Laboratories that handle screw-capped sample tubes, and small assembly shops, need an electric rotary gripper: two parallel jaws on a head that turns without end, carried by a robot arm or gantry. It uncaps tubes, turns them past a bar-code reader and places small parts. Buyers choose it from a catalogue, bolt it on and run it from one cable; they have no compressed air.

When an emergency stop cuts the supply, the jaws must keep their hold at any head angle. When power returns, the head must know its angle without a search move.

The maker builds 1,500 a year. It has a machine shop and assembly benches, and buys castings, mouldings, sheet work, extrusions, gears, heat treatment, coatings, electronics and catalogue components.

Fixed interfaces:
- Brackets at both sides or the back: two M4 screws and two 3 mm dowels, each pair 28 mm apart, rows 12 mm apart.
- Baseplate: four M4 on 28 x 16 mm, two 3 mm dowels 28 mm apart.
- Each finger: two M3 screws 6 mm apart, between 2.5 mm dowels 15 mm apart; the fingers' rows are 16 mm apart.
- Cable: M12 A-coded eight-pole plug; RS-485, two inputs, two outputs.

| Need | Target or limit |
|---|---|
| Grip force, each jaw | 100 N |
| Stroke, both jaws together | 35 mm, within 1 s |
| Rotation speed | 1,400 deg/s |
| Rotation torque | 0.35 N m continuous, 1.5 N m to loosen a cap |
| Head angle, repeatable to | 0.1 deg |
| Payload | 1 kg |
| Loads on head, no damage | 100 N axial push, 2.1 N m twist |
| Length | 180 mm |
| Width over the turning head | 46 mm |
| Depth, to where the cable bends freely | 75 mm |
| Mass | 750 g |
| Supply | 24 V, 48 W continuous, 5 A short peaks |
| Surroundings | 0 to 40 C, IP40 |

---

**Two motors in a narrow body**

The head turns without end and the jaws must grip at any angle, so the first question is where the grip motor sits. If it stays in the case with its reducer and drives the jaws through a shaft up the middle, that shaft must follow the head. At 1,400 deg/s the head makes 233 rpm. Through the roughly 74:1 that a small motor needs for 100 N, the motor would run at 17,300 rpm just to keep the jaws still, and a brake in the case would move the jaws while the head coasts. I let the grip motor, its reducer and its brake turn with the head as one stack, 22 mm across for most of its length, fed through a slip ring of ten 1 A circuits.

The rotation motor could stand under that stack, but motor and gearhead are 67.5 mm long and would take the gripper to about 225 mm. A hollow motor round the stack would fill the ring from 24 to 43 mm diameter. At 5 kPa of shear in a 32 mm air gap, 0.35 N m needs about 45 mm of length. That is 45 cm3 of iron and copper, or about 340 g, nearly half the mass allowed. A bought 20 mm motor with a 9.7:1 gearhead weighs 111 g and stands beside the stack, 21.5 mm from the head's axis. This gives a body of 53 x 34 mm, with a flat back and a round nose.

The gearhead's 26-tooth gear drives 60 teeth of module 0.5 cut round the reducer housing, 22.4:1 in all. Continuous torque is 22 mN m x 22.4 x 0.78 = 0.38 N m. At its 2.9 A peak the motor gives 31 mN m/A x 2.9 x 22.4 x 0.78 = 1.57 N m. At 1,400 deg/s it runs at 5,200 rpm. The gear pair alone has 0.06 mm of play at 15 mm radius, 0.23 deg, so an encoder on the motor cannot hold 0.1 deg. A second 14-bit encoder reads a magnet at the tail of the stack, and so the head itself, in steps of 0.022 deg. It is absolute, so the head needs no search move.

**A grip that holds without power**

Each jaw travels 17.5 mm. A crank would need an 8.75 mm radius, and at mid-stroke would leave 38 N a jaw from the same motor. A 12-tooth pinion of 3 mm pitch radius between two racks gives an even force. The motor's 20 mN m passes three planetary stages of 4.2:1, 74.1:1 together. With 75% for the gears and 60% for greased ways with 20 mm fingers, each jaw gets 20 x 74.1 x 0.45 / 6 = 111 N. The stroke takes 0.9 s at 4,600 motor rpm.

These gears run backwards under load. A worm would lock, but at about 40% efficiency it would leave 59 N. I put a spring-applied brake of 20 mN m on the motor shaft, inside the neck that carries the slip ring. Holding 100 N a jaw with no help from friction takes 600 N mm / 74.1 = 8.1 mN m, so the margin is 2.5. The cost is that nobody can push the jaws open by hand without power. A hand caught between them at an emergency stop would stay caught. The model below still lacks a manual release that works without power, and no gripper may be delivered until it is in. Slipping the brake through the jaws takes 20 x 74.1 / 0.75 / 6 = 330 N on each, before friction in the ways. A key in the jaw pinion's upper end could do that, but the caught hand would lie over the keyhole. The open ends of the ways lie below the fingers, so a screw clamp with a tongue in each could drive the jaws apart. The tongues' shape, the force with friction and what the small gears bear at a brake stronger than its rating have to be worked out, and the release tried with the fingers on.

**Carrying the head**

Two 20 x 27 x 4 mm shielded bearings stand either side of the main gear, one in the upper block and one in the top cover. A push on the head goes through the housing's shoulder to the lower bearing and its solid seat. A wave washer under the cover's lip preloads both with 58 N and saves shimming. A pull above that lifts the head 0.1 mm, until the washer is flat.

The jaws run in stepped ways with lugs under the cheeks. The cut play is 0.1 mm, and hard anodising takes up part of it. Both jaw ends are arcs of the head's 41 mm circle, so a jaw never swings outside it. Hardened plates 1 mm thick at the ends of the middle rail stop the racks on the solid metal behind their teeth. At the 150 N peak a plate bends with 150 x 4 N mm over a section of 9.8 x 1 mm, about 370 MPa, which mild steel would not bear.

**Materials and processes at 1,500 a year**

Block, cover, base and head are milled from 6061-T6. Bearing and gear positions have to be bored in one set-up in any case, so a casting would save little. The sleeve is different: 77 mm deep with a 1.5 mm wall and six screw channels, it suits an extrusion in 6063-T6, about 115 m a year, sawn and faced. The channels are open to the inside, so the die needs no closed screw holes.

The reducer housing is turned and hobbed in 42CrMo4. Its ring gear is a separate sleeve, because a broach must pass right through. Jaws, jaw pinion, planets and the two loaded suns are 16MnCr5, case-hardened. The nine planets make 13,500 a year, enough to consider sintering, but module 0.3 teeth are only about 0.5 mm thick and hard to fill evenly, so they are hobbed. The last sun's flanks see about 1,000 MPa by estimate; a life test must confirm them. Planet bores are too small to grind and keep 0.08 mm of play on their pins. The end plates are laser-cut strip, and the two lamp windows are moulded acrylic.

I buy the motors, brake, slip ring, bearings, seal, connectors and overmoulded lead.

**Wiring and assembly**

The slip ring's leads run down the sleeve's wall: three phases to the drive board, seven thin cores to the controller above it. The drive board hangs inside the base, with a thermal pad between it and the floor. The lead's strain relief drops into a slot in the base, which the sleeve closes.

The rotation drive goes into the block from below, then its seal and gear from above. The turning stack is lowered in, followed by washer and cover. The jaws are slid into the bare head and held against their stops while it goes onto the pinion, which times the racks. Two head screws go in, the jaws are run across with the brake lifted, and the other two follow. Slip ring, bracket and boards go on from below, then the sleeve. The lead is plugged into the drive board, and the base closes round it, drawn up by six long M2.5 screws. For service, base, sleeve, boards and bracket come off first. With the slip ring's set screw loosened and the ring pulled off below, and head and cover taken off above, the stack comes out upward. The jaws must again be run across, with the brake lifted, to reach all four head screws.

**Check against the brief**

- Grip force: 111 N by estimate, to be tested; the 11% margin rests on friction in the ways.
- Stroke: met, 35 mm in 0.9 s.
- Rotation speed: met, 1,400 deg/s; at 0.35 N m the hot motor then needs about 21.5 of the 24 V, which leaves little to spare. Torque: 0.38 N m and 1.57 N m by estimate, to be tested.
- Angle: known at switch-on; 0.1 deg repeatability isn't shown, as the head's encoder sees the gears' 0.23 deg of play but can't take it up. A one-sided approach or a sprung gear must be worked out, then tested.
- Hold without power: met on the brake's rating, at any angle, once the brake has closed. If the motor is holding when the supply fails, the gears can run back before that; the closing time and the grip lost have to be worked out and tested. Rotation has no brake, so an off-centre load can turn a head mounted sideways. This stays open: the motor needs a brake, unless buyers, still to be asked, rule such loads out.
- Freeing a caught hand without power: missed, and it bars delivery.
- Payload: met; at a friction of 0.2, 1 kg needs 24.5 N a jaw. Held sideways with its centre 40 mm beyond the jaws, it puts 9.8 x 76.5 / 12 = 62 N on the upper bearing.
- Axial push of 100 N: met by estimate, with 158 N on the lower bearing including preload. Its static rating of about 700 N is radial; the quarter usually allowed axially on light series is 175 N. The bearing's maker must confirm the load, or a stronger bearing go in.
- Twist of 2.1 N m: the main gear's teeth take 140 N and each head dowel 131 N, which they bear: about 160 MPa at the tooth roots and 26 MPa on the head's aluminium, against yields of 650 and 240 MPa. The gearhead sees 0.91 N m, to be tested once its maker has stated the limit.
- Length, width, depth: met at 159, 41 and 67.5 mm.
- Mass: met, 650 g; the lead's free end and plug add some 30 g.
- Supply: met; both motors give 18.5 W at the shaft, about 31 W drawn at 60% efficiency. Loosening a cap at 1.5 N m takes about 55 W in the rotation motor's hot winding, briefly and within the 5 A peak.
- Interfaces: met; the mounting and finger patterns are cut as given, and the lead brings the plug, with six of its eight cores for RS-485, inputs and outputs.
- 0 to 40 C: to be tested.
- IP40: not met as drawn. The 1 mm running gap under the head has no seal and leads, past 1.3 mm round the boss, to a shielded bearing. A 1 mm wire must not enter, so the head has to sit lower, with the gap under 1 mm at all tolerances, and then be tested. That still avoids a seal's drag.

design.py (build123d, millimetres) builds the pieces and their assembly, and ends with product, the parts list, where each made piece names the folder of its shop programs. Its other words: bodies: what moves as one, the first standing still; joins: how the copies of a body hold; joints: a tree, each at 0 in the pose drawn; stops: copies that meet at the end of a range; couples: gears, screws, belts and cables; cables: drawn only; order: each copy with the way it comes from, and how far; show: about six seconds of the product at work; stands: false if it is held, hung or bolted down; mounted: what a wall, door or bench holds; planet: wheels on a carrier; yearly: how many are made in a year; spec: the ratings, loads, sizes and flows of such a product; aside: pushed off its place meanwhile; drives: what moves each axis; tools: tool points with their payload; unit: two parts of one bought reducer or screw. Part 1 of 3:

FILE: design.py
"""Electric rotary gripper: two parallel jaws on a head that turns without end, with both servo drives in the body."""

import math

from build123d import *


# ---------------------------------------------------------------- the case; the head's axis is x = 0, y = 0
HALF = 17  # half the width, the back's distance from the axis, and the nose's radius
NOSE_X = 19  # centre of the nose
CORNER_R = 1
BASE_TOP = 21
SLEEVE_TOP = 98
BODY_TOP = 138
EDGE, FINE_EDGE = 0.3, 0.2  # edge breaks and lead-ins
SLEEVE_WALL = 1.5
SPIGOT_H, SPIGOT_INSET = 1.5, 1.65  # lips that locate the sleeve

# Six long screws draw base, sleeve and block together
TIE_SIDE_X, TIE_SIDE_Y = (13, 23), 13.5
TIE_BACK = (-14.5, 8.5)
TIE_M, TIE_L, TIE_HOLE = 2.5, 100, 2.8
TIE_SINK_D, TIE_SINK = 4.8, 3
TIE_BOSS_R, TIE_SLIT, TIE_BAY_R = 2.6, 1.8, 3  # the sleeve's screw channels and the room for them
TIE_THREAD, TIE_THREADED = 7, 17  # in the block and on the screw
NOSE_TIE_L, NOSE_TIE_SINK, NOSE_TIE_THREAD = 95, 7, 5.6  # two are shorter: the side pockets lie over their threads

# Mounting faces: M4 screws and 3 H7 dowels on a 28 grid
MOUNT_HALF = 14
MOUNT_M, MOUNT_DEPTH, FOOT_DEPTH = 4, 7, 4
LOCATE_D, LOCATE_DEPTH, LOCATE_SLOT = 3, 3.2, 3.5
SIDE_DOWEL_Z, SIDE_SCREW_Z = 125, 113
BACK_DOWEL_Z, BACK_SCREW_Z = 120, 108
THROUGH_D, ACCESS_W = 3.2, 6.4
FOOT_X = 8

# Small screws and dowels inside
PITCH = {2: 0.4, 2.5: 0.45, 3: 0.5, 4: 0.7}  # ISO 261, coarse
SCREW_M, SCREW_HOLE, SCREW_SINK_D, SCREW_SINK = 2, 2.2, 4.2, 2.2
SCREW_L, SHORT_SCREW_L = 6, 4
PIN_D, PIN_L, PIN_OVER, PIN_SLIP_D = 2, 6, 0.02, 2.05  # pressed in 2 H7, running in 2.05
PIN_SEAT, PIN_HOLE_DEPTH = 3.5, 4.5  # pressed length of a locating dowel
TAP_LEAD = 0.15  # countersink of a thread's mouth

# Top cover, let into the block's rim
RIM, RIM_R, COVER_T, COVER_PLAY = 0.8, 2.1, 3.5, 0.06
COVER_SCREWS = [(x, s * y) for x, y in ((24.5, 10), (12.5, 12.5), (-12.5, 12.5)) for s in (1, -1)]
COVER_PINS = [(20, 9), (20, -9)]
COVER_PIN_SINK_D, COVER_THREAD = 3.6, 5.4
COVER_Z = BODY_TOP - COVER_T

# Base
FLOOR_Z = 6  # a thick floor that takes the drives' heat
ROOM_BACK, ROOM_STEP, ROOM_HALF, ROOM_WAIST, ROOM_NOSE_R, ROOM_R = -11.5, 10, 14.4, 10.5, 14, 3.1
LIP_END_X, LIP_FROM_Y, NOSE_LIP_HALF = 6, 11.8, 6
LAMP_Y, LAMP_Z, LAMP_X = 4.5, 5, 29.3
WINDOW_D, WINDOW_T, WINDOW_FACE_X, WINDOW_SINK_D = 5, 1.2, 34.7, 5.2
WINDOW_DISH = (4.6, 3.8, 0.4)  # mouth, floor and depth
PIPE_D, PIPE_HOLE, PIPE_L, PIPE_TIP_D, PIPE_DRAFT = 3.45, 3.5, 5.7, 1, 0.05  # light pipe behind the window
WELL = (26, 31, 7.5, 2.5, 2.1)  # x from, x to, half width, floor, corner: room for the pipes' ends
LEAD_Z, LEAD_D = 17, 6.4
NECK, NECK_LEAD = 8, 0.8  # the strain relief's square neck, and the lead-in of its slot
KEEPER = (1.5, 8.4, 11)  # its inner flange: thickness, width, height
KEEPER_ROOM_X, KEEPER_ROOM_HALF, KEEPER_ROOM_R, KEEPER_ROOM_Z = 3, 6.3, 2.1, 5  # room for that flange and the lead's signal plug

# ---------------------------------------------------------------- head and jaws
HEAD_D, HEAD_LENGTH, HEAD_WIDTH = 41, 40, 39
HEAD_Z, HEAD_TOP, JAW_TOP = 139, 158.5, 159
HEAD_CHAMFER = 0.4
RAIL_HALF, CHEEK_Y, WAY_FLOOR = 5.25, 11.5, 142.2
GROOVE_Z0, GROOVE_Z1, GROOVE_OUT = 144.5, 154.5, 14.5
WEB_HALF = 2.4
STROKE = 17.5  # of each jaw
JAW_LIFT, LUG_Y = 0.15, 14.1
JAW_PLAY = 0.1  # before the ways are hard anodised
LUG_CORNER_R = 0.2  # the grinding wheel's corner; the ways' broken edges clear it
RAMP, TOOTH_RELIEF = (0.5, 0.3), 0.3  # the inner lug runs on its solid land: its ends are ramped and its teeth set back
FINGER_Y, FINGER_SCREW_X, FINGER_PIN_X = 8, 3, 7.5
FINGER_M, FINGER_DEPTH, FINGER_PIN_D = 3, 6, 2.5
PLATE_W, PLATE_H, PLATE_T, PLATE_R, PLATE_PLAY = 8.5, 17, 1, 1, 0.15
PLATE_SCREW_GAP, PLATE_SINK_D, FLAT_HEAD_D = 12, 3.6, 3.5
PLATE_HOLE, PLATE_SCREW_L, PLATE_THREAD = 2.3, 5, 4.7
PLATE_SCREW_Z = PLATE_T - (PLATE_SINK_D - FLAT_HEAD_D) / 2
GROOVE_MID = (GROOVE_Z0 + GROOVE_Z1) / 2
JAW_Z = WAY_FLOOR + JAW_LIFT
JAW_INNER, JAW_OUTER = RAIL_HALF + JAW_PLAY / 2, CHEEK_Y - JAW_PLAY / 2
LUG_Z0, LUG_Z1 = GROOVE_Z0 + JAW_PLAY / 2, GROOVE_Z1 - JAW_PLAY / 2
WAY_EDGES = [(y, z) for y in (RAIL_HALF, CHEEK_Y) for z in (GROOVE_Z0, GROOVE_Z1)]
JAW_END = math.sqrt((HEAD_D / 2) ** 2 - JAW_INNER**2) - STROKE / 2  # half the length of the face on the rail
RACK_HALF = HEAD_LENGTH / 2 - PLATE_T - STROKE / 2  # the racks stop on the end plates with the solid metal behind their teeth

# ---------------------------------------------------------------- gearing; a gear is (module, teeth, shift, tip diameter)
PRESSURE_ANGLE, BACKLASH = 20, 0.03
MAIN_GEAR, INPUT_GEAR = (0.5, 60, 0, 31), (0.5, 26, 0, 14)
JAW_PINION = (0.5, 12, 0.3, 7.3)
SUN, PLANET, RING = (0.3, 15, 0.3, 5.25), (0.3, 16, 0.25, 5.5), (0.3, 48, 0.25, 14.1)
RING_ROOT_D = 15.3
GEARBOX_RATIO = 9.7
DRIVE_X = MAIN_GEAR[0] * (MAIN_GEAR[1] + INPUT_GEAR[1]) / 2
ORBIT_R = RING[0] * (RING[1] - PLANET[1]) / 2
STAGE_RATIO = 1 + RING[1] / SUN[1]
PINION_R = JAW_PINION[0] * JAW_PINION[1] / 2
RACK_PITCH = math.pi * JAW_PINION[0]
RACK_Y = PINION_R + JAW_PINION[0] * JAW_PINION[2]  # the racks' datum line
RACK_TIP, RACK_ROOT = RACK_Y - JAW_PINION[0], RACK_Y + 1.25 * JAW_PINION[0]
RACK_GAPS = 14  # the rack ends in the middle of a gap, so all its teeth are whole
PINION_PHASE = 90 + math.degrees(((RACK_GAPS - 1) / 2 * RACK_PITCH - STROKE / 2) / PINION_R)  # a tooth stands in a gap

# ---------------------------------------------------------------- rotation axis
MAIN_BEARING = (20, 27, 4)  # 6704ZZ
OUTPUT_BEARING = (6, 12, 4)  # MR126ZZ
MOTOR_BEARING = (3, 7, 3)  # 683ZZ
MOTOR_SEAT_D = MOTOR_BEARING[1] - 0.01  # N7
UPPER_BEARING_Z, LOWER_BEARING_Z = 132.5, 120.5
WAVE_WASHER, WAVES, WAVE_FREE, WAVE_FITTED = (24, 26.8, 0.5), 3, 1.3, 0.6  # under the cover's lip, it preloads both bearings
COVER_LIP_D, CHAMBER_D, CHAMBER_Z, STACK_BORE = 25, 31.6, 126.5, 23
PILOT_PLAY = 0.04
STACK_D = 22  # all that turns under the gear
GEAR_Z, GEAR_W = 127, 5
HEAD_BOSS_Z = UPPER_BEARING_Z + MAIN_BEARING[2]
HEAD_BOSS_D, HEAD_RELIEF = 22.4, (10.4, 0.3)
HEAD_PCD_R, HEAD_SCREW_ANGLE, HEAD_THREAD = 8.3, 27, 4.7  # at each end of the stroke the jaws leave two screws free
HEAD_PIN_X, HEAD_PIN_DEPTH = 8, 3.2
HEAD_SCREWS = [(i * HEAD_PCD_R * math.sin(math.radians(HEAD_SCREW_ANGLE)), j * HEAD_PCD_R * math.cos(math.radians(HEAD_SCREW_ANGLE))) for i in (1, -1) for j in (1, -1)]
HEAD_PINS = [(HEAD_PIN_X, 0), (-HEAD_PIN_X, 0)]

DRIVE_D, DRIVE_BORE, DRIVE_FACE_Z = 20, 20.2, 119  # the screw pockets leave no more room
GEARBOX_L, SERVO_L = 22.5, 45
GEARBOX_BORE, GEARBOX_NOSE, GEARBOX_CARRIER_D, SERVO_END, SERVO_SUN_L = 17, 7, 16, 4, 5  # inside the bought unit
DRIVE_PILOT_D, DRIVE_PILOT_H, DRIVE_PCD_R, DRIVE_WEB, DRIVE_THREAD = 8, 1.5, 7.5, 3, 4
DRIVE_SHAFT_D, DRIVE_FLAT, DRIVE_SHAFT_TOP = 5, 2, 131
DRIVE_SCREWS = [(DRIVE_X + DRIVE_PCD_R * math.cos(math.radians(a)), DRIVE_PCD_R * math.sin(math.radians(a))) for a in (45, 135, 225, 315)]
BORE_NECK = 9  # opens the thin wall between the two bores
INPUT_CHAMBER_D, INPUT_Z, INPUT_W, INPUT_SINK_D = 14.8, 126.8, 5.4, 6.4
INPUT_SEAT_Z = DRIVE_SHAFT_TOP  # the end washer bears on the shaft's end
END_SCREW_M, END_SCREW_L, END_WASHER = 2.5, 5, (2.7, 6, 0.5)
SEAL, SEAL_OVER = (5, 9, 2), 0.2  # grease barrier, and the oversize of its rubber case

# ---------------------------------------------------------------- grip axis: three planetary stages in the turning housing
WEB_Z, WEB_BORE = 131.5, 10.6
RING_SEAT, RING_BAND = (17, 6), (17.2, 4)  # diameter and length of the ring gear's two seats, either side of the lower main bearing
PLANET_W, CARRIER_T, OUTPUT_T, CARRIER_D, FLOAT = 4, 2.5, 3, 13.5, 0.1
PLANET_BORE = 2.1  # too small to grind, so its play allows for the hardening
PIN_SET_BACK = 0.3  # both ends of a planet pin stand back from the faces that run past them
STAGE_H = PLANET_W + CARRIER_T + 2 * FLOAT
OUTPUT_Z = 128.3  # underside of the last carrier
CARRIER_Z = [OUTPUT_Z - k * STAGE_H for k in (2, 1, 0)]
PLANET_Z = [z - FLOAT - PLANET_W for z in CARRIER_Z]
RING_Z = PLANET_Z[0]  # lower end of the housing
STUB_D, SQUARE, SQUARE_HOLE = 3, 4, 4.05
PRESS = 0.025  # interference of the small pressed gears
PINION_COLLAR, PINION_NECK_D, PINION_POCKET_D = (6.7, 1), 5, 7.7
TIP_JOURNAL_D, TIP_BORE, TIP_JOURNAL_L = 3.96, 4, 2.4
JOURNAL_OVER = 0.008  # m5
PINION_MARGIN = 0.2  # between the pinion's teeth and the grooves' faces
THREAD_D, THREAD_PITCH, THREAD_L, THREAD_RELIEF = 20, 0.5, 4.5, (19.2, 1.5)  # M20 x 0.5 joins motor and reducer
THRUST = (6.4, 19, 0.5)

# Grip motor
WALL_TOP = RING_Z - FLOAT - THRUST[2]
WALL_T, WALL_HOLE, WINDING_BORE = 4, 6, 18.6
STATOR_D, STATOR_BORE, STATOR_L, WINDING_H, STATOR_SLOTS = 19.96, 10, 28, 3, 9
STATOR_YOKE_D, STATOR_SHOE_D, TOOTH_W = 17.6, 11.2, 2
COIL_R, COIL_W, COIL_END = (5.9, 8.3), 3.9, 2
ROTOR_D, ROTOR_HUB_D, ROTOR_POLES, POLE_GAP = 9.2, 4.2, 6, (2, 0.4)
STATOR_TOP = WALL_TOP - WALL_T - WINDING_H - 1
STATOR_Z = STATOR_TOP - STATOR_L
HALL_BOARD, HALL_Z = (10.4, 19.4, WINDING_H - COIL_END), STATOR_Z - WINDING_H  # the motor's own sensor board
MOTOR_BORE, FLATS, FLATS_Z, FLATS_W = 20, 21, 102.7, 7  # the flats take a spanner
REAR_SPIGOT_D, REAR_SPIGOT_H, REAR_FLANGE_T = MOTOR_BORE - PILOT_PLAY, 3, 1.5
SPRING_WIRE, SPRING_D, SPRING_COILS, SPRING_FREE, SPRING_FITTED = 0.4, 4.2, 3.5, 5.6, 4
MOTOR_END_Z = STATOR_Z - SPRING_FITTED - REAR_SPIGOT_H  # the tail bearing ends there too
NECK_TOP = MOTOR_END_Z - REAR_FLANGE_T
NECK_D, NECK_GROOVE = 11.97, (11, 2.7)  # the neck carries the slip ring round it and the brake in it
SHAFT_D, SHAFT_END_D, PINION_HUB_D, BOND_GAP = MOTOR_BEARING[0], 2, 3.9, 0.05
CUP_D, CUP_HUB, MAGNET_D, MAGNET_T, MAGNET_Z = 7.6, 2.5, 6, 2.5, 46
SLIP_BORE, SLIP_L, SLIP_COLLAR, SLIP_TRACK_D, SLIP_TAB_T = 12, 18, (STACK_D, 4), 15, 1.5
SLIP_Z = NECK_TOP - SLIP_L
SET_SCREW_M, SET_SCREW_L, SET_SCREW_Z = 2.5, 5, NECK_TOP - SLIP_COLLAR[1] / 2
SLIP_PLUG_Y, SLIP_PLUG_WAYS, SLIP_PLUG_BASE = -7.5, 5, 1  # the slip ring plugs straight into the motor
PLUG_NOTCH, PLUG_NOTCH_Z = (7.2, -5.2, 1.1), NECK_TOP - 1  # width, inner face and corner of that plug's notch in the rear cover, and its floor

# Grip brake: springs set it and current lifts it; it turns with the head, and holds the motor's shaft
BRAKE_D, BRAKE_L, BRAKE_BORE, BRAKE_TOP = 10, 10, 3.4, NECK_TOP - 4.5
BRAKE_Z, BRAKE_SEAT_D = BRAKE_TOP - BRAKE_L, BRAKE_D + BOND_GAP
DISC_D, DISC_T, BRAKE_PLATE_T = 8, 1.5, 1.2  # inside the bought unit
TAIL_FLAT, TAIL_FLAT_L, TAIL_LEAD, TAIL_PLAY = 1, 4, 0.8, 0.1  # the disc slides on a flat of the shaft's tail
BRAKE_NOTCH, BRAKE_NOTCH_Z = (6, 4.3, 2.1), BRAKE_TOP - 2.5  # it opens a window in the brake's seat, which the leads pass with their plug
BRAKE_LEAD_Y, BRAKE_SOCKET_Y = 4.7, 6.3
CAP_NOSE, CAP_FLANGE, CAP_SPIGOT_H = (8, 1.5), (11.6, 1), 2.3  # the neck's cap carries the head's encoder magnet
NECK_Z = MAGNET_Z + CAP_NOSE[1] + CAP_FLANGE[1]

# ---------------------------------------------------------------- the boards hang from the block
POST_X, POST_Y, NOSE_POST = 8, 11.3, (29.5, 0)
PILLARS = [(i * POST_X, j * POST_Y) for i in (-1, 1) for j in (1, -1)]
POSTS = PILLARS[:2] + [NOSE_POST]
PILLAR_L, UPPER_POST_L, LOWER_POST_L, STUD_L, POST_AF, POST_THREAD = 50, 12, 20, 5, 4, 5.7
BRACKET_T, BRACKET_INSET, BRACKET_WINDOW, TORQUE_PIN = 2.5, 2, 10, (0, 12.7)
BOARD_T, BOARD_GAP = 1.6, 0.6
ENCODER_SIZE, ENCODER_HOLE_Y = (11, 20), 7.5
ENCODER_SCREWS = [(x, s * ENCODER_HOLE_Y) for x in (0, DRIVE_X) for s in (1, -1)]
WIRE_NOTCH = (11, 12.3)  # width and depth from the middle: the slip ring's leads pass
BRACKET_Z = SLEEVE_TOP - SPIGOT_H - PILLAR_L - BRACKET_T
ENCODER_Z = BRACKET_Z - BOARD_T
CONTROL_Z = BRACKET_Z - UPPER_POST_L - BOARD_T
POWER_Z = CONTROL_Z - LOWER_POST_L - BOARD_T
PAD_AT, PAD_SIZE = (15.5, -2.2), (15, 10)

# Sockets: width, depth, height, and how far the plug stands out of the mouth
SIGNAL_SOCKET = (8, 4.25, 2.9, 2)  # JST SH, 6 ways
FEEDBACK_SOCKET = (9, 4.25, 2.9, 2)  # JST SH, 7 ways: the grip motor's sensor plug fits no encoder's socket
SUPPLY_SOCKET = (8, 7.6, 2.4, 1.5)  # Molex Pico-Lock 2.0, 2 ways
PHASE_SOCKET, PHASE_PITCH = (9.9, 7, 5.75, 2.8), 2.5  # JST XH, 3 ways, upright
BRAKE_SOCKET, BRAKE_PITCH, BRAKE_CORE_D = (3.8, 2.8, 2.2, 1.1), 0.8, 0.4  # JST SUR, 2 ways, upright
SOCKET_WALL, PLUG_ENTERS, PLUG_TIGHT = 0.45, 0.7, 0.04  # a plug enters 0.7 of the depth and holds by friction
CORE_D, WIRE_D, SUPPLY_CORE_D, SIGNAL_PITCH = 0.6, 1.1, 1.3, 1
ENCODER_MOUTH_X = -4.5  # from the magnet's axis
RIBBONS_AT, HALL_AT = (-8, 0.6), (1.3, -10.9)  # the controller's sockets look out over its edges
SUPPLY_AT, SIGNAL_AT = (-4.5, 0), (-3, -0.5)  # the lead's sockets, on and under the drive board
GRIP_PHASES_AT, TURN_PHASES_AT = (1, -9), (19, 6.5)
HEADER_AT, HEADER_PITCH, HEADER_WAYS, HEADER_PIN, RECEPTACLE_H, HEADER_INSERT = (2.4, 9), 1.27, 10, 0.4, 4.4, 2.5
HEADER_W, RECEPTACLE_W = 3.4, 3
LEAD_HEADER_AT, LEAD_HEADER_WAYS = (-8, -6.5), 3  # takes the lead's signals up to the controller

# The lead
RELIEF_FLANGE, RELIEF_L, RELIEF_D0, RELIEF_D1 = (15.5, 2), 14.5, 13.3, 10.6
RELIEF_RIBS, RELIEF_PITCH, RELIEF_GROOVE, RELIEF_WEB, RELIEF_CORE_D = 4, 3, 1.1, 2.2, 8
LEAD_END_X = -48  # the rest of the lead's 200 and its M12 A plug are neither drawn nor weighed

THIRDS = (0, 120, 240)
UP, DOWN = (Align.CENTER, Align.CENTER, Align.MIN), (Align.CENTER, Align.CENTER, Align.MAX)
LONG_TIES = [(x, s * y) for x, y in ((TIE_SIDE_X[0], TIE_SIDE_Y), TIE_BACK) for s in (1, -1)]
NOSE_TIES = [(TIE_SIDE_X[1], s * TIE_SIDE_Y) for s in (1, -1)]
TIES = LONG_TIES + NOSE_TIES


# ================================================================ shared sketches and features
def polar(r, degrees):
    return r * math.cos(math.radians(degrees)), r * math.sin(math.radians(degrees))


def level(z):
    return Plane.XY.offset(z)


def case_outline(inset=0.0, corner=CORNER_R):
    """The body's section: a flat back and a half-round nose."""
    h = HALF - inset
    with BuildSketch() as outline:
        with BuildLine():
            Polyline((NOSE_X, h), (-h, h), (-h, -h), (NOSE_X, -h))
            ThreePointArc((NOSE_X, -h), (NOSE_X + h, 0), (NOSE_X, h))
        make_face()
        fillet(outline.vertices().group_by(Axis.X)[0], corner)
    return outline.sketch


def clear_of_ties(inset):
    """The sleeve's inside, with a bay round each screw channel."""
    with BuildSketch() as plan:
        add(case_outline(inset, SLEEVE_WALL))
        for s in (1, -1):
            with Locations((sum(TIE_SIDE_X) / 2, s * (TIE_SIDE_Y + TIE_BAY_R))):
                RectangleRounded(TIE_SIDE_X[1] - TIE_SIDE_X[0] + 2 * TIE_BAY_R, 4 * TIE_BAY_R, TIE_BAY_R, mode=Mode.SUBTRACT)
            with Locations((TIE_BACK[0] - TIE_BAY_R, s * TIE_BACK[1])):
                SlotCenterToCenter(2 * TIE_BAY_R, 2 * TIE_BAY_R, mode=Mode.SUBTRACT)
    return plan.sketch


def room_outline(inset=0.0):
    """The base's pocket; the boards follow it."""
    back, step, half, waist, nose = ROOM_BACK + inset, ROOM_STEP - inset, ROOM_HALF - inset, ROOM_WAIST - inset, ROOM_NOSE_R - inset
    front = NOSE_X + math.sqrt(nose**2 - waist**2)
    with BuildSketch() as room:
        with BuildLine():
            Polyline((front, waist), (step, waist), (step, half), (back, half), (back, -half), (step, -half), (step, -waist), (front, -waist))
            ThreePointArc((front, -waist), (NOSE_X + nose, 0), (front, waist))
        make_face()
        fillet([v for v in room.vertices() if abs(v.Y) > half - 0.1 or v.X > NOSE_X], ROOM_R - inset)
        fillet([v for v in room.vertices() if abs(v.X - step) < 0.01 and abs(abs(v.Y) - waist) < 0.01], BOARD_GAP + inset / 2)
    return room.sketch


def head_outline():
    with BuildSketch() as outline:
        Circle(HEAD_D / 2)
        Rectangle(HEAD_LENGTH, HEAD_WIDTH, mode=Mode.INTERSECT)
    return outline.sketch


def jaw_outline(y0, y1):
    """A strip of the jaw; both ends lie on the head's circle at the ends of the stroke."""
    with BuildSketch() as strip:
        with Locations((0, (y0 + y1) / 2)):
            Rectangle(HEAD_D, y1 - y0)
        for s in (1, -1):
            with Locations((s * STROKE / 2, 0)):
                Circle(HEAD_D / 2, mode=Mode.INTERSECT)
    return strip.sketch


def jaw_section():
    """The slider between its two lugs; the inner one carries the rack's blank."""
    with BuildSketch() as section:
        for y0, y1, height in ((RACK_ROOT, LUG_Y, LUG_Z1 - LUG_Z0), (RACK_TIP, LUG_Y, LUG_Z1 - LUG_Z0 - 2 * TOOTH_RELIEF)):
            with Locations(((y0 + y1) / 2, GROOVE_MID - JAW_Z)):
                Rectangle(y1 - y0, height)
        with Locations((JAW_INNER, 0)):
            Rectangle(JAW_OUTER - JAW_INNER, JAW_TOP - JAW_Z, align=Align.MIN)
        corners = [(y, z - JAW_Z) for y in (JAW_INNER, JAW_OUTER) for z in (LUG_Z0, LUG_Z1)]
        fillet([section.vertices().sort_by_distance(corner)[0] for corner in corners], LUG_CORNER_R)
    return Plane.YZ * section.sketch


def rack_end(side):
    """Points (x, z) round one end of the inner lug: a ramp, the stop face, a ramp."""
    run, rise = RAMP
    return [(side * x, z) for x, z in ((RACK_HALF - 2 * run, LUG_Z0 - rise), (RACK_HALF, LUG_Z0 + rise), (RACK_HALF, LUG_Z1 - rise), (RACK_HALF - 2 * run, LUG_Z1 + rise))]


def flank(gear, r0, r1, backlash):
    """Points (radius, degrees from the tooth's middle) of an involute flank."""
    module, teeth, shift, _ = gear
    angle = math.radians(PRESSURE_ANGLE)
    base = module * teeth / 2 * math.cos(angle)
    half = (math.pi / 2 + 2 * shift * math.tan(angle) - backlash / module) / teeth + math.tan(angle) - angle
    t0, t1 = (math.sqrt(max((r / base) ** 2 - 1, 0)) for r in (r0, r1))
    rolls = [math.sqrt(t0**2 + (t1**2 - t0**2) * (k / 4) ** 1.5) for k in range(5)]
    return [(base * math.hypot(1, t), math.degrees(half - t + math.atan(t))) for t in rolls]


def toothed(gear, root_d=None, tip_d=None, backlash=BACKLASH):
    """The outline of a spur gear, with a tooth on +x."""
    module, teeth, shift, tip = gear
    root, tip = (root_d or module * (teeth + 2 * shift - 2.5)) / 2, (tip_d or tip) / 2
    points, step = flank(gear, root, tip, backlash), 360 / teeth
    (start, foot), crest = points[0], points[-1][1]
    with BuildSketch() as outline:
        with BuildLine():
            for a in (k * step for k in range(teeth)):
                for s in (-1, 1):
                    Spline([polar(r, a + s * w) for r, w in points])
                    if start > root + 0.001:
                        Line(polar(root, a + s * foot), polar(start, a + s * foot))
                ThreePointArc(polar(tip, a - crest), polar(tip, a), polar(tip, a + crest))
                ThreePointArc(polar(root, a + foot), polar(root, a + step / 2), polar(root, a + step - foot))
        make_face()
    return outline.sketch


def tooth_spaces(gear):
    """What the hob takes out of a turned blank."""
    with BuildSketch() as spaces:
        Circle(gear[3] / 2 + FLOAT / 4)
        add(toothed(gear, tip_d=gear[3] + FLOAT), mode=Mode.SUBTRACT)
    return spaces.sketch


def lathe_section(*points):
    """Half the section of a turned piece, from (diameter, z); a third number chamfers that corner."""
    with BuildSketch() as section:
        with BuildLine():
            Polyline([(p[0] / 2, p[1]) for p in points], close=True)
        make_face()
        for d, z, size in (p for p in points if len(p) == 3):
            chamfer(section.vertices().sort_by_distance((d / 2, z))[0], size)
    return Plane.XZ * section.sketch


def sunk(d, depth, lead=0.0):
    """A flat-bottomed hole under each current location, with a lead-in."""
    Cylinder(d / 2, depth, align=DOWN, mode=Mode.SUBTRACT)
    if lead:
        Cone(d / 2, d / 2 + lead, lead, align=DOWN, mode=Mode.SUBTRACT)


def dowel_slot(face, turn=0):
    """The second dowel's slot, with its lead-in, under the origin of a face."""
    with BuildPart() as slot:
        with BuildSketch(face):
            SlotOverall(LOCATE_SLOT, LOCATE_D, rotation=turn)
        extrude(amount=-LOCATE_DEPTH)
        with BuildSketch(face.offset(-EDGE)):
            SlotOverall(LOCATE_SLOT, LOCATE_D, rotation=turn)
        extrude(amount=EDGE, taper=-45)
    return slot.part


def pilot_depth(m, depth):
    """The tap drill runs on under a blind thread."""
    return round(depth + 1.5 * PITCH[m] + 0.1, 2)


def tapped(m, depth, lead=TAP_LEAD):
    """A blind metric thread under each current location."""
    sunk(m, depth, lead)
    sunk(m - PITCH[m], pilot_depth(m, depth))


def ring(bore, outside, width):
    with BuildPart() as part:
        Cylinder(outside / 2, width, align=UP)
        Hole(bore / 2)
    return part.part


# ================================================================ the case
def make_upper_block():
    """The frame: gear chamber, lower bearing seat and the rotation drive's seat. z = 0 is the face on the sleeve."""
    z = lambda height: height - SLEEVE_TOP
    with BuildPart() as block:
        extrude(case_outline(), amount=z(BODY_TOP))
        chamfer(block.edges().group_by(Axis.Z)[-1], FINE_EDGE)
        extrude(clear_of_ties(SPIGOT_INSET), amount=-SPIGOT_H)
        chamfer(block.edges().group_by(Axis.Z)[0].sort_by(SortBy.LENGTH)[-4:], EDGE)
        extrude(level(z(COVER_Z)) * case_outline(RIM, RIM_R), amount=COVER_T, mode=Mode.SUBTRACT)
        # gear chamber, bearing seat and the bore for the turning stack
        with Locations((0, 0, z(COVER_Z))):
            sunk(CHAMBER_D, COVER_Z - CHAMBER_Z, EDGE)
            sunk(STACK_BORE, z(COVER_Z) + SPIGOT_H)
        with Locations((0, 0, z(CHAMBER_Z))):
            sunk(MAIN_BEARING[1], CHAMBER_Z - LOWER_BEARING_Z, EDGE)
        # the rotation drive comes from below, its screws, seal and gear from above
        with Locations((DRIVE_X, 0, z(COVER_Z))):
            sunk(INPUT_CHAMBER_D, COVER_Z - CHAMBER_Z)
            sunk(DRIVE_PILOT_D, COVER_Z - DRIVE_FACE_Z)
        with Locations((DRIVE_X, 0, z(CHAMBER_Z))):
            sunk(SEAL[1], SEAL[2], EDGE)
        with Locations(*[(x, y, z(COVER_Z)) for x, y in DRIVE_SCREWS]):
            sunk(SCREW_SINK_D, COVER_Z - DRIVE_FACE_Z - DRIVE_WEB)
            sunk(SCREW_HOLE, COVER_Z - DRIVE_FACE_Z)
        with Locations(Plane((DRIVE_X, 0, -SPIGOT_H), z_dir=(0, 0, -1))):
            sunk(DRIVE_BORE, z(DRIVE_FACE_Z) + SPIGOT_H, EDGE)
        with Locations(Plane((DRIVE_X, 0, z(DRIVE_FACE_Z)), z_dir=(0, 0, -1))):
            sunk(DRIVE_PILOT_D, DRIVE_PILOT_H, EDGE)
        with Locations((DRIVE_X / 2, 0, -SPIGOT_H)):
            Box(DRIVE_X / 2, BORE_NECK, z(DRIVE_FACE_Z) + SPIGOT_H, align=UP, mode=Mode.SUBTRACT)
        # the cover's screws and dowels
        with Locations(*[(x, y, z(COVER_Z)) for x, y in COVER_SCREWS]):
            tapped(SCREW_M, COVER_THREAD)
        with Locations(*[(x, y, z(COVER_Z)) for x, y in COVER_PINS]):
            sunk(PIN_D, PIN_HOLE_DEPTH, TAP_LEAD)
        # underside: long screws and pillars
        for ties, depth in ((LONG_TIES, TIE_THREAD), (NOSE_TIES, NOSE_TIE_THREAD)):
            with Locations(*[Plane((x, y, 0), z_dir=(0, 0, -1)) for x, y in ties]):
                tapped(TIE_M, depth)
        with Locations(*[Plane((x, y, -SPIGOT_H), z_dir=(0, 0, -1)) for x, y in PILLARS]):
            tapped(SCREW_M, POST_THREAD)
        # mounting patterns on both broad faces and the back; one dowel hole of each is a slot
        faces = [Plane((0, s * HALF, 0), x_dir=(1, 0, 0), z_dir=(0, s, 0)) for s in (1, -1)] + [Plane((-HALF, 0, 0), x_dir=(0, 1, 0), z_dir=(-1, 0, 0))]
        for face, dowel_z, screw_z in zip(faces, (SIDE_DOWEL_Z, SIDE_DOWEL_Z, BACK_DOWEL_Z), (SIDE_SCREW_Z, SIDE_SCREW_Z, BACK_SCREW_Z)):
            spot = lambda along, height: face.shift_origin(face.origin + face.x_dir * along + Vector(0, 0, z(height)))
            with Locations(spot(MOUNT_HALF, screw_z), spot(-MOUNT_HALF, screw_z)):
                tapped(MOUNT_M, MOUNT_DEPTH)
            with Locations(spot(-MOUNT_HALF, dowel_z)):
                sunk(LOCATE_D, LOCATE_DEPTH, EDGE)
            add(dowel_slot(spot(MOUNT_HALF, dowel_z)), mode=Mode.SUBTRACT)
        # through holes from the side pockets to the back
        for s in (1, -1):
            seat = Plane((NOSE_X, s * MOUNT_HALF, z(BACK_SCREW_Z)), x_dir=(0, s, 0), z_dir=(1, 0, 0))
            with Locations(seat):
                sunk(THROUGH_D, NOSE_X + HALF)
            with BuildSketch(seat):
                with Locations((ACCESS_W / 2, 0)):
                    SlotCenterToCenter(ACCESS_W, ACCESS_W)
            extrude(amount=HALF, mode=Mode.SUBTRACT)
    return block.part


def make_top_cover():
    """Closes the gear chamber; the upper bearing slides in its seat against the wave washer. z = 0 is the face on the block's ledge."""
    boss = COVER_Z - UPPER_BEARING_Z
    with BuildPart() as cover:
        extrude(case_outline(RIM + COVER_PLAY, RIM_R), amount=COVER_T)
        chamfer(cover.edges().group_by(Axis.Z)[-1], EDGE)
        Cylinder((CHAMBER_D - PILOT_PLAY) / 2, boss, align=DOWN)
        chamfer(cover.edges().group_by(Axis.Z)[0], EDGE)
        Hole(COVER_LIP_D / 2)
        with Locations(Plane((0, 0, -boss), z_dir=(0, 0, -1))):
            sunk(MAIN_BEARING[1], MAIN_BEARING[2] + WAVE_FITTED, EDGE)
        with Locations(*[(x, y, COVER_T) for x, y in COVER_SCREWS]):
            CounterBoreHole(SCREW_HOLE / 2, SCREW_SINK_D / 2, SCREW_SINK, COVER_T)
        with Locations(*[(x, y, COVER_T) for x, y in COVER_PINS]):
            sunk(PIN_SLIP_D, COVER_T, (COVER_PIN_SINK_D - PIN_SLIP_D) / 2)
    return cover.part


def sleeve_section():
    with BuildSketch() as section:
        add(case_outline())
        add(case_outline(SLEEVE_WALL), mode=Mode.SUBTRACT)
        with Locations(*TIES):
            Circle(TIE_BOSS_R)
        add(case_outline(), mode=Mode.INTERSECT)
        with Locations(*TIES):
            Circle(TIE_HOLE / 2, mode=Mode.SUBTRACT)
        for x, y in TIES:  # each channel is open toward the inside
            with Locations(Location((x, y), 0 if x < 0 else math.degrees(math.atan2(-y, min(NOSE_X - x, 0))))):
                Rectangle(TIE_BAY_R, TIE_SLIT, align=(Align.MIN, Align.CENTER), mode=Mode.SUBTRACT)
    return section.sketch


def make_sleeve():
    """A length of extrusion with six screw channels."""
    with BuildPart() as sleeve:
        extrude(sleeve_section(), amount=SLEEVE_TOP - BASE_TOP)
    return sleeve.part


def base_lips():
    with BuildSketch() as lips:
        for s in (1, -1):
            with Locations((LIP_END_X, s * (LIP_FROM_Y + HALF) / 2)):
                Rectangle(2 * HALF, HALF - LIP_FROM_Y, align=(Align.MAX, Align.CENTER))
        with Locations((NOSE_X, 0)):
            Rectangle(HALF, 2 * NOSE_LIP_HALF, align=(Align.MIN, Align.CENTER))
        add(case_outline(SPIGOT_INSET, SLEEVE_WALL), mode=Mode.INTERSECT)
    return lips.sketch


def keeper_room():
    with BuildSketch() as room:
        with Locations((SLEEVE_WALL - HALF, 0)):
            RectangleRounded(KEEPER_ROOM_X + HALF - SLEEVE_WALL, 2 * KEEPER_ROOM_HALF, KEEPER_ROOM_R, align=(Align.MIN, Align.CENTER))
    return room.sketch


def lamp_well():
    x0, x1, half, _, corner = WELL
    with BuildSketch() as well:
        with Locations(((x0 + x1) / 2, 0)):
            RectangleRounded(x1 - x0, 2 * half, corner)
    return well.sketch


def make_base():
    """A cup round the drive board, with the lead's slot, the lamp windows and the foot's mounting pattern."""
    top = BASE_TOP + SPIGOT_H
    under = lambda x, y: Plane((x, y, 0), x_dir=(1, 0, 0), z_dir=(0, 0, -1))
    with BuildPart() as base:
        extrude(case_outline(), amount=BASE_TOP)
        chamfer(base.edges().group_by(Axis.Z)[0], EDGE)
        extrude(level(BASE_TOP) * base_lips(), amount=SPIGOT_H)
        chamfer(base.edges().group_by(Axis.Z)[-1], EDGE)
        extrude(level(FLOOR_Z) * room_outline(), amount=top, mode=Mode.SUBTRACT)
        extrude(level(WELL[3]) * lamp_well(), amount=top, mode=Mode.SUBTRACT)
        # the strain relief drops into a slot, which the sleeve closes
        extrude(level(KEEPER_ROOM_Z) * keeper_room(), amount=top, mode=Mode.SUBTRACT)
        with Locations((-HALF, 0, LEAD_Z - NECK / 2)):
            Box(NECK, NECK, top, align=UP, mode=Mode.SUBTRACT)
        chamfer([base.edges().sort_by_distance((SLEEVE_WALL / 2 - HALF, s * NECK / 2, BASE_TOP))[0] for s in (1, -1)], NECK_LEAD)
        with Locations(*[Plane((NOSE_X + HALF, s * LAMP_Y, LAMP_Z), z_dir=(1, 0, 0)) for s in (1, -1)]):
            sunk(WINDOW_SINK_D, NOSE_X + HALF - WINDOW_FACE_X + WINDOW_T)
            sunk(PIPE_HOLE, NOSE_X + HALF - LAMP_X)
        for ties, depth in ((LONG_TIES, TIE_SINK), (NOSE_TIES, NOSE_TIE_SINK)):
            with Locations(*[under(x, y) for x, y in ties]):
                sunk(TIE_HOLE, top)
                sunk(TIE_SINK_D, depth)
        with Locations(*[(TIE_BACK[0], s * TIE_BACK[1], 0) for s in (1, -1)]):  # these two counterbores open to the back
            Box(TIE_SINK_D, TIE_SINK_D, TIE_SINK, align=(Align.MAX, Align.CENTER, Align.MIN), mode=Mode.SUBTRACT)
        with Locations(*[under(i * FOOT_X, j * MOUNT_HALF) for i in (1, -1) for j in (1, -1)]):
            tapped(MOUNT_M, FOOT_DEPTH)
        with Locations(under(-MOUNT_HALF, MOUNT_HALF)):
            sunk(LOCATE_D, LOCATE_DEPTH, EDGE)
        add(dowel_slot(under(-MOUNT_HALF, -MOUNT_HALF), 90), mode=Mode.SUBTRACT)
    return base.part


def make_lamp_window():
    """A light pipe with a dished face; its cone turns the lamp's light outward. z = 0 is the shoulder."""
    end = PIPE_D - 2 * PIPE_DRAFT
    cone, (mouth, floor, depth) = (end - PIPE_TIP_D) / 2, WINDOW_DISH
    with BuildPart() as window:
        revolve(lathe_section((0, WINDOW_T - depth), (floor, WINDOW_T - depth), (mouth, WINDOW_T), (WINDOW_D - 2 * PIPE_DRAFT, WINDOW_T), (WINDOW_D, 0),
                              (PIPE_D, 0), (end, cone - PIPE_L), (PIPE_TIP_D, -PIPE_L), (0, -PIPE_L)), Axis.Z)
    return window.part


# ================================================================ head and jaws
def make_head():
    """Two stepped ways between the cheeks and the middle rail, run with PTFE grease. z = 0 is the underside."""
    z = lambda height: height - HEAD_Z
    under = lambda x, y, height: Plane((x, y, z(height)), z_dir=(0, 0, -1))
    with BuildPart() as head:
        extrude(head_outline(), amount=z(HEAD_TOP))
        for s in (1, -1):
            with Locations((0, s * (RAIL_HALF + CHEEK_Y) / 2, z(WAY_FLOOR))):
                Box(2 * HEAD_D, CHEEK_Y - RAIL_HALF, HEAD_D, align=UP, mode=Mode.SUBTRACT)
        chamfer([e for e in head.edges().group_by(Axis.Z)[-1] if abs(e.center().Y) > FINGER_Y], HEAD_CHAMFER)
        for s in (1, -1):
            with Locations((0, s * (WEB_HALF + GROOVE_OUT) / 2, z(GROOVE_MID))):
                Box(2 * HEAD_D, GROOVE_OUT - WEB_HALF, GROOVE_Z1 - GROOVE_Z0, mode=Mode.SUBTRACT)
        # the grooves' edges are broken: they clear the jaws' corners and hold grease
        with BuildSketch(Plane.YZ):
            with Locations(*[(s * y, z(height)) for s in (1, -1) for y, height in WAY_EDGES]):
                RegularPolygon(EDGE, 4)
        extrude(amount=HEAD_D, both=True, mode=Mode.SUBTRACT)
        # the boss shuts the upper bearing's inner ring in, and its recess sits on the reducer housing
        Cylinder(HEAD_BOSS_D / 2, HEAD_Z - HEAD_BOSS_Z, align=DOWN)
        with Locations(under(0, 0, HEAD_BOSS_Z)):
            sunk(MAIN_BEARING[0] + PILOT_PLAY, BODY_TOP - HEAD_BOSS_Z, EDGE)
        with Locations(under(0, 0, BODY_TOP)):
            sunk(*HEAD_RELIEF)
            sunk(PINION_POCKET_D, GROOVE_Z1 - BODY_TOP)
        with Locations(under(0, 0, GROOVE_Z1)):
            sunk(TIP_BORE, TIP_JOURNAL_L + EDGE)
        with Locations(*[under(x, y, BODY_TOP) for x, y in HEAD_PINS]):
            sunk(PIN_SLIP_D, HEAD_PIN_DEPTH, TAP_LEAD)
        with Locations(*[(x, y, z(WAY_FLOOR)) for x, y in HEAD_SCREWS]):
            sunk(SCREW_SINK_D, SCREW_SINK)
            sunk(SCREW_HOLE, WAY_FLOOR - BODY_TOP)
        for s in (1, -1):
            seat = Plane((s * (HEAD_LENGTH / 2 - PLATE_T), 0, z(GROOVE_MID)), x_dir=(0, 1, 0), z_dir=(s, 0, 0))
            with BuildSketch(seat):
                RectangleRounded(PLATE_W + PLATE_PLAY, PLATE_H + PLATE_PLAY, PLATE_R + PLATE_PLAY / 2)
            extrude(amount=PLATE_T, mode=Mode.SUBTRACT)
            with Locations(seat), GridLocations(0, PLATE_SCREW_GAP, 1, 2):
                tapped(SCREW_M, PLATE_THREAD, EDGE)
    return head.part


def make_jaw():
    """A slider with the rack on its inner lug. x = 0 is its middle, y = 0 the head's axis, z = 0 its underside."""
    module, height = JAW_PINION[0], JAW_TOP - JAW_Z
    slope = math.tan(math.radians(PRESSURE_ANGLE))
    gap = (RACK_PITCH / 2 + BACKLASH) / 2
    with BuildPart() as jaw:
        extrude(jaw_section(), amount=HEAD_D / 2, both=True)
        extrude(jaw_outline(0, HALF), amount=height, mode=Mode.INTERSECT)
        chamfer(jaw.edges().group_by(Axis.Z)[-1], EDGE)
        # lead-ins on the slider's inner edges, and the rack's ends
        with BuildSketch():
            for s in (1, -1):
                Polygon((s * (JAW_END - EDGE), JAW_INNER), (s * (JAW_END + EDGE), JAW_INNER), (s * (JAW_END + EDGE), JAW_INNER + 2 * EDGE), align=None)
        extrude(amount=height, dir=(0, 0, 1), mode=Mode.SUBTRACT)
        for s in (1, -1):
            with BuildSketch(Plane.XZ):
                Polygon(*[(x, z - JAW_Z) for x, z in rack_end(s)], (s * HALF, height), (s * HALF, 0), align=None)
            extrude(amount=JAW_INNER, dir=(0, 1, 0), mode=Mode.SUBTRACT)
        with BuildSketch():
            with Locations((0, RACK_Y)), GridLocations(RACK_PITCH, 0, RACK_GAPS, 1):
                Polygon(*[(s * (gap - y * slope), y) for s, y in ((1, -1.1 * module), (1, 1.25 * module), (-1, 1.25 * module), (-1, -1.1 * module))], align=None)
        extrude(amount=height, mode=Mode.SUBTRACT)
        with Locations((0, FINGER_Y, height)):
            with GridLocations(2 * FINGER_SCREW_X, 0, 2, 1):
                tapped(FINGER_M, FINGER_DEPTH)
            with GridLocations(2 * FINGER_PIN_X, 0, 2, 1):
                sunk(FINGER_PIN_D, LOCATE_DEPTH, TAP_LEAD)
    return jaw.part

def make_end_plate():
    """Hardened strip; it overhangs the rail's grooves and stops both racks."""
    with BuildPart() as plate:
        with BuildSketch():
            RectangleRounded(PLATE_W, PLATE_H, PLATE_R)
        extrude(amount=PLATE_T)
        fillet(plate.edges().group_by(Axis.Z)[-1], FINE_EDGE)
        with Locations((0, 0, PLATE_T)), GridLocations(0, PLATE_SCREW_GAP, 1, 2):
            sunk(PLATE_HOLE, PLATE_T, (PLATE_SINK_D - PLATE_HOLE) / 2)
    return plate.part


# ================================================================ gearing
def ring_teeth():
    """The section of the ring gear's broach."""
    return toothed(RING, RING[3] - 2 * FLOAT, RING_ROOT_D, -BACKLASH)


def make_ring_gear():
    """Broached through, and pressed into the reducer housing up to the web; its knurled band takes the torque. z = 0 is its mouth."""
    length, seat, band = WEB_Z - RING_Z, RING_SEAT[0] + PRESS, RING_BAND[0] + PRESS
    with BuildPart() as gear:
        revolve(lathe_section((RING[3], 0, EDGE), (band, 0), (band, RING_BAND[1]), (seat, RING_BAND[1] + EDGE), (seat, length, EDGE), (RING[3], length)), Axis.Z)
        extrude(ring_teeth(), amount=length, mode=Mode.SUBTRACT)
    return gear.part


def make_reducer_housing():
    """Spindle of the rotation axis, with the main gear round it and the greased grip reducer in it. z = 0 is its lower end."""
    z = lambda height: height - RING_Z
    seat, (relief_d, relief_w) = MAIN_BEARING[0], THREAD_RELIEF
    lower, bearing_floor = z(LOWER_BEARING_Z + MAIN_BEARING[2]), z(BODY_TOP - OUTPUT_BEARING[2])
    with BuildPart() as housing:
        revolve(lathe_section(
            (RING_BAND[0], 0, EDGE), (THREAD_D, 0, HEAD_CHAMFER), (THREAD_D, THREAD_L), (relief_d, THREAD_L), (relief_d, THREAD_L + relief_w), (seat, THREAD_L + relief_w),
            (seat, lower), (STACK_D, lower), (STACK_D, z(UPPER_BEARING_Z)), (seat, z(UPPER_BEARING_Z)), (seat, z(BODY_TOP), EDGE),
            (OUTPUT_BEARING[1], z(BODY_TOP), EDGE), (OUTPUT_BEARING[1], bearing_floor), (WEB_BORE, bearing_floor), (WEB_BORE, z(WEB_Z)),
            (RING_SEAT[0], z(WEB_Z)), (RING_SEAT[0], z(WEB_Z - RING_SEAT[1])), (RING_BAND[0], z(WEB_Z - RING_SEAT[1] - EDGE))), Axis.Z)
        with BuildSketch(level(z(GEAR_Z))):
            add(toothed(MAIN_GEAR))
            Circle(seat / 2, mode=Mode.SUBTRACT)
        extrude(amount=GEAR_W)
        with Locations(*[(x, y, z(BODY_TOP)) for x, y in HEAD_SCREWS]):
            tapped(SCREW_M, HEAD_THREAD)
        with Locations(*[(x, y, z(BODY_TOP)) for x, y in HEAD_PINS]):
            sunk(PIN_D, PIN_HOLE_DEPTH, TAP_LEAD)
    return housing.part


def flatted_bore(d=DRIVE_SHAFT_D, flat=DRIVE_FLAT, play=BOND_GAP):
    with BuildSketch() as bore:
        Circle((d + play) / 2)
        with Locations((flat + play / 2, 0)):
            Rectangle(d, d, align=(Align.MIN, Align.CENTER), mode=Mode.SUBTRACT)
    return bore.sketch


def make_input_gear():
    """On the gearbox's shaft: a flat drives it, retaining compound takes up the play, an end screw holds it."""
    with BuildPart() as gear:
        extrude(toothed(INPUT_GEAR), amount=INPUT_W)
        extrude(flatted_bore(), amount=INPUT_W, mode=Mode.SUBTRACT)
        with Locations((0, 0, INPUT_W)):
            sunk(INPUT_SINK_D, INPUT_Z + INPUT_W - INPUT_SEAT_Z)
    return gear.part


def make_jaw_pinion():
    """Cut on its shaft, with a square for the last carrier; the teeth's chamfered ends find the racks. z = 0 is the square's end."""
    z = lambda height: height - OUTPUT_Z
    foot, top = z(GROOVE_Z0 + PINION_MARGIN), z(GROOVE_Z1 - PINION_MARGIN)
    journal, end = OUTPUT_BEARING[0] + JOURNAL_OVER, z(GROOVE_Z1) + TIP_JOURNAL_L
    collar, collar_top = PINION_COLLAR[0], z(BODY_TOP) + PINION_COLLAR[1]
    with BuildPart() as pinion:
        revolve(lathe_section((0, 0), (journal, 0, 2 * EDGE), (journal, z(BODY_TOP)), (collar, z(BODY_TOP)), (collar, collar_top), (PINION_NECK_D, collar_top), (PINION_NECK_D, foot),
                              (JAW_PINION[3], foot), (JAW_PINION[3], top, 2 * EDGE), (TIP_JOURNAL_D, top), (TIP_JOURNAL_D, end, EDGE), (0, end)), Axis.Z)
        extrude(level(foot) * tooth_spaces(JAW_PINION).rotate(Axis.Z, PINION_PHASE), amount=top - foot, mode=Mode.SUBTRACT)
        with BuildSketch():
            Circle(journal)
            Rectangle(SQUARE, SQUARE, mode=Mode.SUBTRACT)
        extrude(amount=OUTPUT_T, mode=Mode.SUBTRACT)
    return pinion.part


def carrier_disc(thickness):
    with BuildPart() as disc:
        Cylinder(CARRIER_D / 2, thickness, align=UP)
        chamfer(disc.edges().filter_by(GeomType.CIRCLE), FLOAT * 2)
        with PolarLocations(ORBIT_R, 3):
            Hole(PIN_D / 2)
    return disc.part


def make_carrier():
    """Three planet pins below, the next stage's sun above."""
    with BuildPart() as carrier:
        add(carrier_disc(CARRIER_T))
        Hole(STUB_D / 2)
    return carrier.part


def make_output_carrier():
    with BuildPart() as carrier:
        add(carrier_disc(OUTPUT_T))
        Box(SQUARE_HOLE, SQUARE_HOLE, OUTPUT_T, align=UP, mode=Mode.SUBTRACT)
    return carrier.part


def make_sun_gear():
    """Its knurled stub is pressed into the carrier. z = 0 is the shoulder that seats."""
    stub, width = STUB_D + PRESS, PLANET_W + FLOAT
    with BuildPart() as sun:
        revolve(lathe_section((0, -CARRIER_T), (stub, -CARRIER_T, FINE_EDGE), (stub, 0), (SUN[3], 0), (SUN[3], width, EDGE), (0, width)), Axis.Z)
        extrude(tooth_spaces(SUN), amount=width, mode=Mode.SUBTRACT)
    return sun.part


def make_planet():
    """Both ends of the teeth are chamfered, so that it slides into mesh either way up."""
    with BuildPart() as planet:
        revolve(lathe_section((PLANET_BORE, 0), (PLANET[3], 0, EDGE), (PLANET[3], PLANET_W, EDGE), (PLANET_BORE, PLANET_W)), Axis.Z)
        extrude(tooth_spaces(PLANET), amount=PLANET_W, mode=Mode.SUBTRACT)
    return planet.part


def make_motor_pinion():
    """The first sun; its hub and the rotor's shut the front bearing's inner ring in."""
    hub = RING_Z - WALL_TOP
    with BuildPart() as pinion:
        revolve(lathe_section((SHAFT_END_D, 0), (PINION_HUB_D, 0), (PINION_HUB_D, hub), (SUN[3], hub), (SUN[3], hub + PLANET_W, EDGE), (SHAFT_END_D, hub + PLANET_W)), Axis.Z)
        extrude(level(hub) * tooth_spaces(SUN), amount=PLANET_W, mode=Mode.SUBTRACT)
    return pinion.part


def make_thrust_washer():
    """The first planets run on it."""
    return ring(*THRUST)


# ================================================================ grip motor
def make_motor_housing():
    """Holds stator and front bearing; its threaded cup also clamps the lower main bearing. z = 0 is the rear end."""
    z = lambda height: height - MOTOR_END_Z
    pilot, wall = THREAD_D + PILOT_PLAY, z(WALL_TOP)
    thread_top, undercut = z(RING_Z + THREAD_L + 1), wall + THREAD_RELIEF[1]
    with BuildPart() as housing:
        revolve(lathe_section(
            (MOTOR_BORE, 0, EDGE), (STACK_D, 0), (STACK_D, z(LOWER_BEARING_Z)), (pilot, z(LOWER_BEARING_Z), EDGE), (pilot, thread_top), (THREAD_D, thread_top),
            (THREAD_D, undercut), (pilot, undercut), (pilot, wall), (MOTOR_SEAT_D, wall, EDGE), (MOTOR_SEAT_D, wall - MOTOR_BEARING[2]),
            (WALL_HOLE, wall - MOTOR_BEARING[2]), (WALL_HOLE, wall - WALL_T), (WINDING_BORE, wall - WALL_T), (WINDING_BORE, z(STATOR_TOP)), (MOTOR_BORE, z(STATOR_TOP))), Axis.Z)
        with Locations((0, 0, z(FLATS_Z))), PolarLocations(FLATS / 2, 2):
            Box(STACK_D, STACK_D, FLATS_W, align=(Align.MIN, Align.CENTER, Align.MIN), mode=Mode.SUBTRACT)
    return housing.part


def cover_notch(size):
    width, inner, corner = size
    with BuildSketch() as notch:
        with Locations((0, inner)):
            RectangleRounded(width, STACK_D / 2, corner, align=(Align.CENTER, Align.MIN if inner > 0 else Align.MAX))
    return notch.sketch


def make_rear_cover():
    """Closes the grip motor and holds its tail bearing and its brake. The neck is grooved for the slip ring's set screw. z = 0 is the neck's end."""
    z = lambda height: height - NECK_Z
    groove_d, groove_w = NECK_GROOVE
    low, high, flange, top = z(SET_SCREW_Z) - groove_w / 2, z(SET_SCREW_Z) + groove_w / 2, z(MOTOR_END_Z), z(MOTOR_END_Z) + REAR_SPIGOT_H
    with BuildPart() as cover:
        revolve(lathe_section(
            (BRAKE_SEAT_D, 0, EDGE), (NECK_D, 0, EDGE), (NECK_D, low), (groove_d, low), (groove_d, high), (NECK_D, high),
            (NECK_D, z(NECK_TOP)), (STACK_D, z(NECK_TOP)), (STACK_D, flange), (REAR_SPIGOT_D, flange), (REAR_SPIGOT_D, top, EDGE),
            (MOTOR_SEAT_D, top, EDGE), (MOTOR_SEAT_D, flange), (WALL_HOLE, flange), (WALL_HOLE, z(BRAKE_TOP)), (BRAKE_SEAT_D, z(BRAKE_TOP))), Axis.Z)
        for notch, floor in ((PLUG_NOTCH, PLUG_NOTCH_Z), (BRAKE_NOTCH, BRAKE_NOTCH_Z)):
            extrude(level(z(floor)) * cover_notch(notch), amount=top, mode=Mode.SUBTRACT)
    return cover.part


def make_neck_cap():
    """Bonded in the neck behind the brake; it holds the head's encoder magnet. z = 0 is the magnet's face."""
    (nose_d, nose_l), flange_d, seat = CAP_NOSE, CAP_FLANGE[0], MAGNET_D + BOND_GAP
    shoulder = NECK_Z - MAGNET_Z
    with BuildPart() as cap:
        revolve(lathe_section((0, MAGNET_T), (seat, MAGNET_T), (seat, 0), (nose_d, 0, EDGE), (nose_d, nose_l), (flange_d, nose_l, EDGE), (flange_d, shoulder),
                              (BRAKE_D, shoulder), (BRAKE_D, shoulder + CAP_SPIGOT_H, EDGE), (0, shoulder + CAP_SPIGOT_H)), Axis.Z)
    return cap.part


def make_motor_shaft():
    """Ground bar, stepped for the motor pinion, with a flat for the brake's disc. z = 0 is the tail."""
    shoulder, seat = WALL_TOP - BRAKE_Z, SHAFT_END_D + PRESS
    end = shoulder + RING_Z - WALL_TOP + PLANET_W
    with BuildPart() as shaft:
        revolve(lathe_section((0, 0), (SHAFT_D, 0, TAIL_LEAD), (SHAFT_D, shoulder), (seat, shoulder), (seat, end, EDGE), (0, end)), Axis.Z)
        with Locations((TAIL_FLAT, 0)):
            Box(SHAFT_D, SHAFT_D, TAIL_FLAT_L, align=(Align.MIN, Align.CENTER, Align.MIN), mode=Mode.SUBTRACT)
    return shaft.part


def make_brake_body():
    """Coil, springs, armature and end plate in one can; the leads leave at the rim of its top. z = 0 is the end plate's outside."""
    room, floor, ceiling = DISC_D + 2 * EDGE, BRAKE_PLATE_T - FLOAT / 2, BRAKE_PLATE_T + DISC_T + FLOAT / 2
    with BuildPart() as body:
        revolve(lathe_section((BRAKE_BORE, 0), (BRAKE_D, 0), (BRAKE_D, BRAKE_L, FLOAT), (BRAKE_BORE, BRAKE_L, EDGE),
                              (BRAKE_BORE, ceiling), (room, ceiling), (room, floor), (BRAKE_BORE, floor)), Axis.Z)
    return body.part


def make_brake_disc():
    """Lined on both faces."""
    with BuildPart() as disc:
        Cylinder(DISC_D / 2, DISC_T, align=UP)
        extrude(flatted_bore(SHAFT_D, TAIL_FLAT, TAIL_PLAY), amount=DISC_T, mode=Mode.SUBTRACT)
    return disc.part


def make_magnet_cup():
    """Bonded on the rotation motor's tail. z = 0 is the magnet's face."""
    top = MAGNET_T + CUP_HUB
    with BuildPart() as cup:
        revolve(lathe_section((MAGNET_D + BOND_GAP, 0), (CUP_D, 0), (CUP_D, top, EDGE), (SHAFT_D + BOND_GAP, top), (SHAFT_D + BOND_GAP, MAGNET_T), (MAGNET_D + BOND_GAP, MAGNET_T)), Axis.Z)
    return cup.part


def make_spring():
    return ring(SPRING_D - 2 * SPRING_WIRE, SPRING_D, SPRING_FITTED)


def stator_slots():
    with BuildSketch() as slots:
        Circle(STATOR_YOKE_D / 2)
        Circle(STATOR_SHOE_D / 2, mode=Mode.SUBTRACT)
        with PolarLocations(0, STATOR_SLOTS):
            Rectangle(STATOR_D, TOOTH_W, align=(Align.MIN, Align.CENTER), mode=Mode.SUBTRACT)
        with PolarLocations(STATOR_BORE / 2, STATOR_SLOTS, 180 / STATOR_SLOTS):
            Rectangle(TOOTH_W, TOOTH_W / 2)
    return slots.sketch


def make_stator():
    """Laminations with nine teeth."""
    with BuildPart() as stator:
        add(ring(STATOR_BORE, STATOR_D, STATOR_L))
        extrude(stator_slots(), amount=STATOR_L, mode=Mode.SUBTRACT)
    return stator.part


def make_windings():
    """A coil on each tooth, and the ring of leads behind them."""
    inner, outer = COIL_R
    with BuildPart() as windings:
        with BuildSketch(*[Plane((*polar(inner, a), STATOR_L / 2), x_dir=(0, 0, 1), z_dir=(*polar(1, a), 0)) for a in range(0, 360, 360 // STATOR_SLOTS)]):
            RectangleRounded(STATOR_L + 2 * COIL_END, COIL_W, TOOTH_W / 2)
            Rectangle(STATOR_L, TOOTH_W, mode=Mode.SUBTRACT)
        extrude(amount=outer - inner)
        with Locations((0, 0, -COIL_END)):
            add(ring(2 * inner, 2 * outer, COIL_END / 2))
    return windings.part


def make_hall_board():
    """It joins the coils, and carries three linear Hall sensors, a thermistor and the motor's socket, whose tenth pin and ground run on to the brake's socket."""
    return ring(*HALL_BOARD)
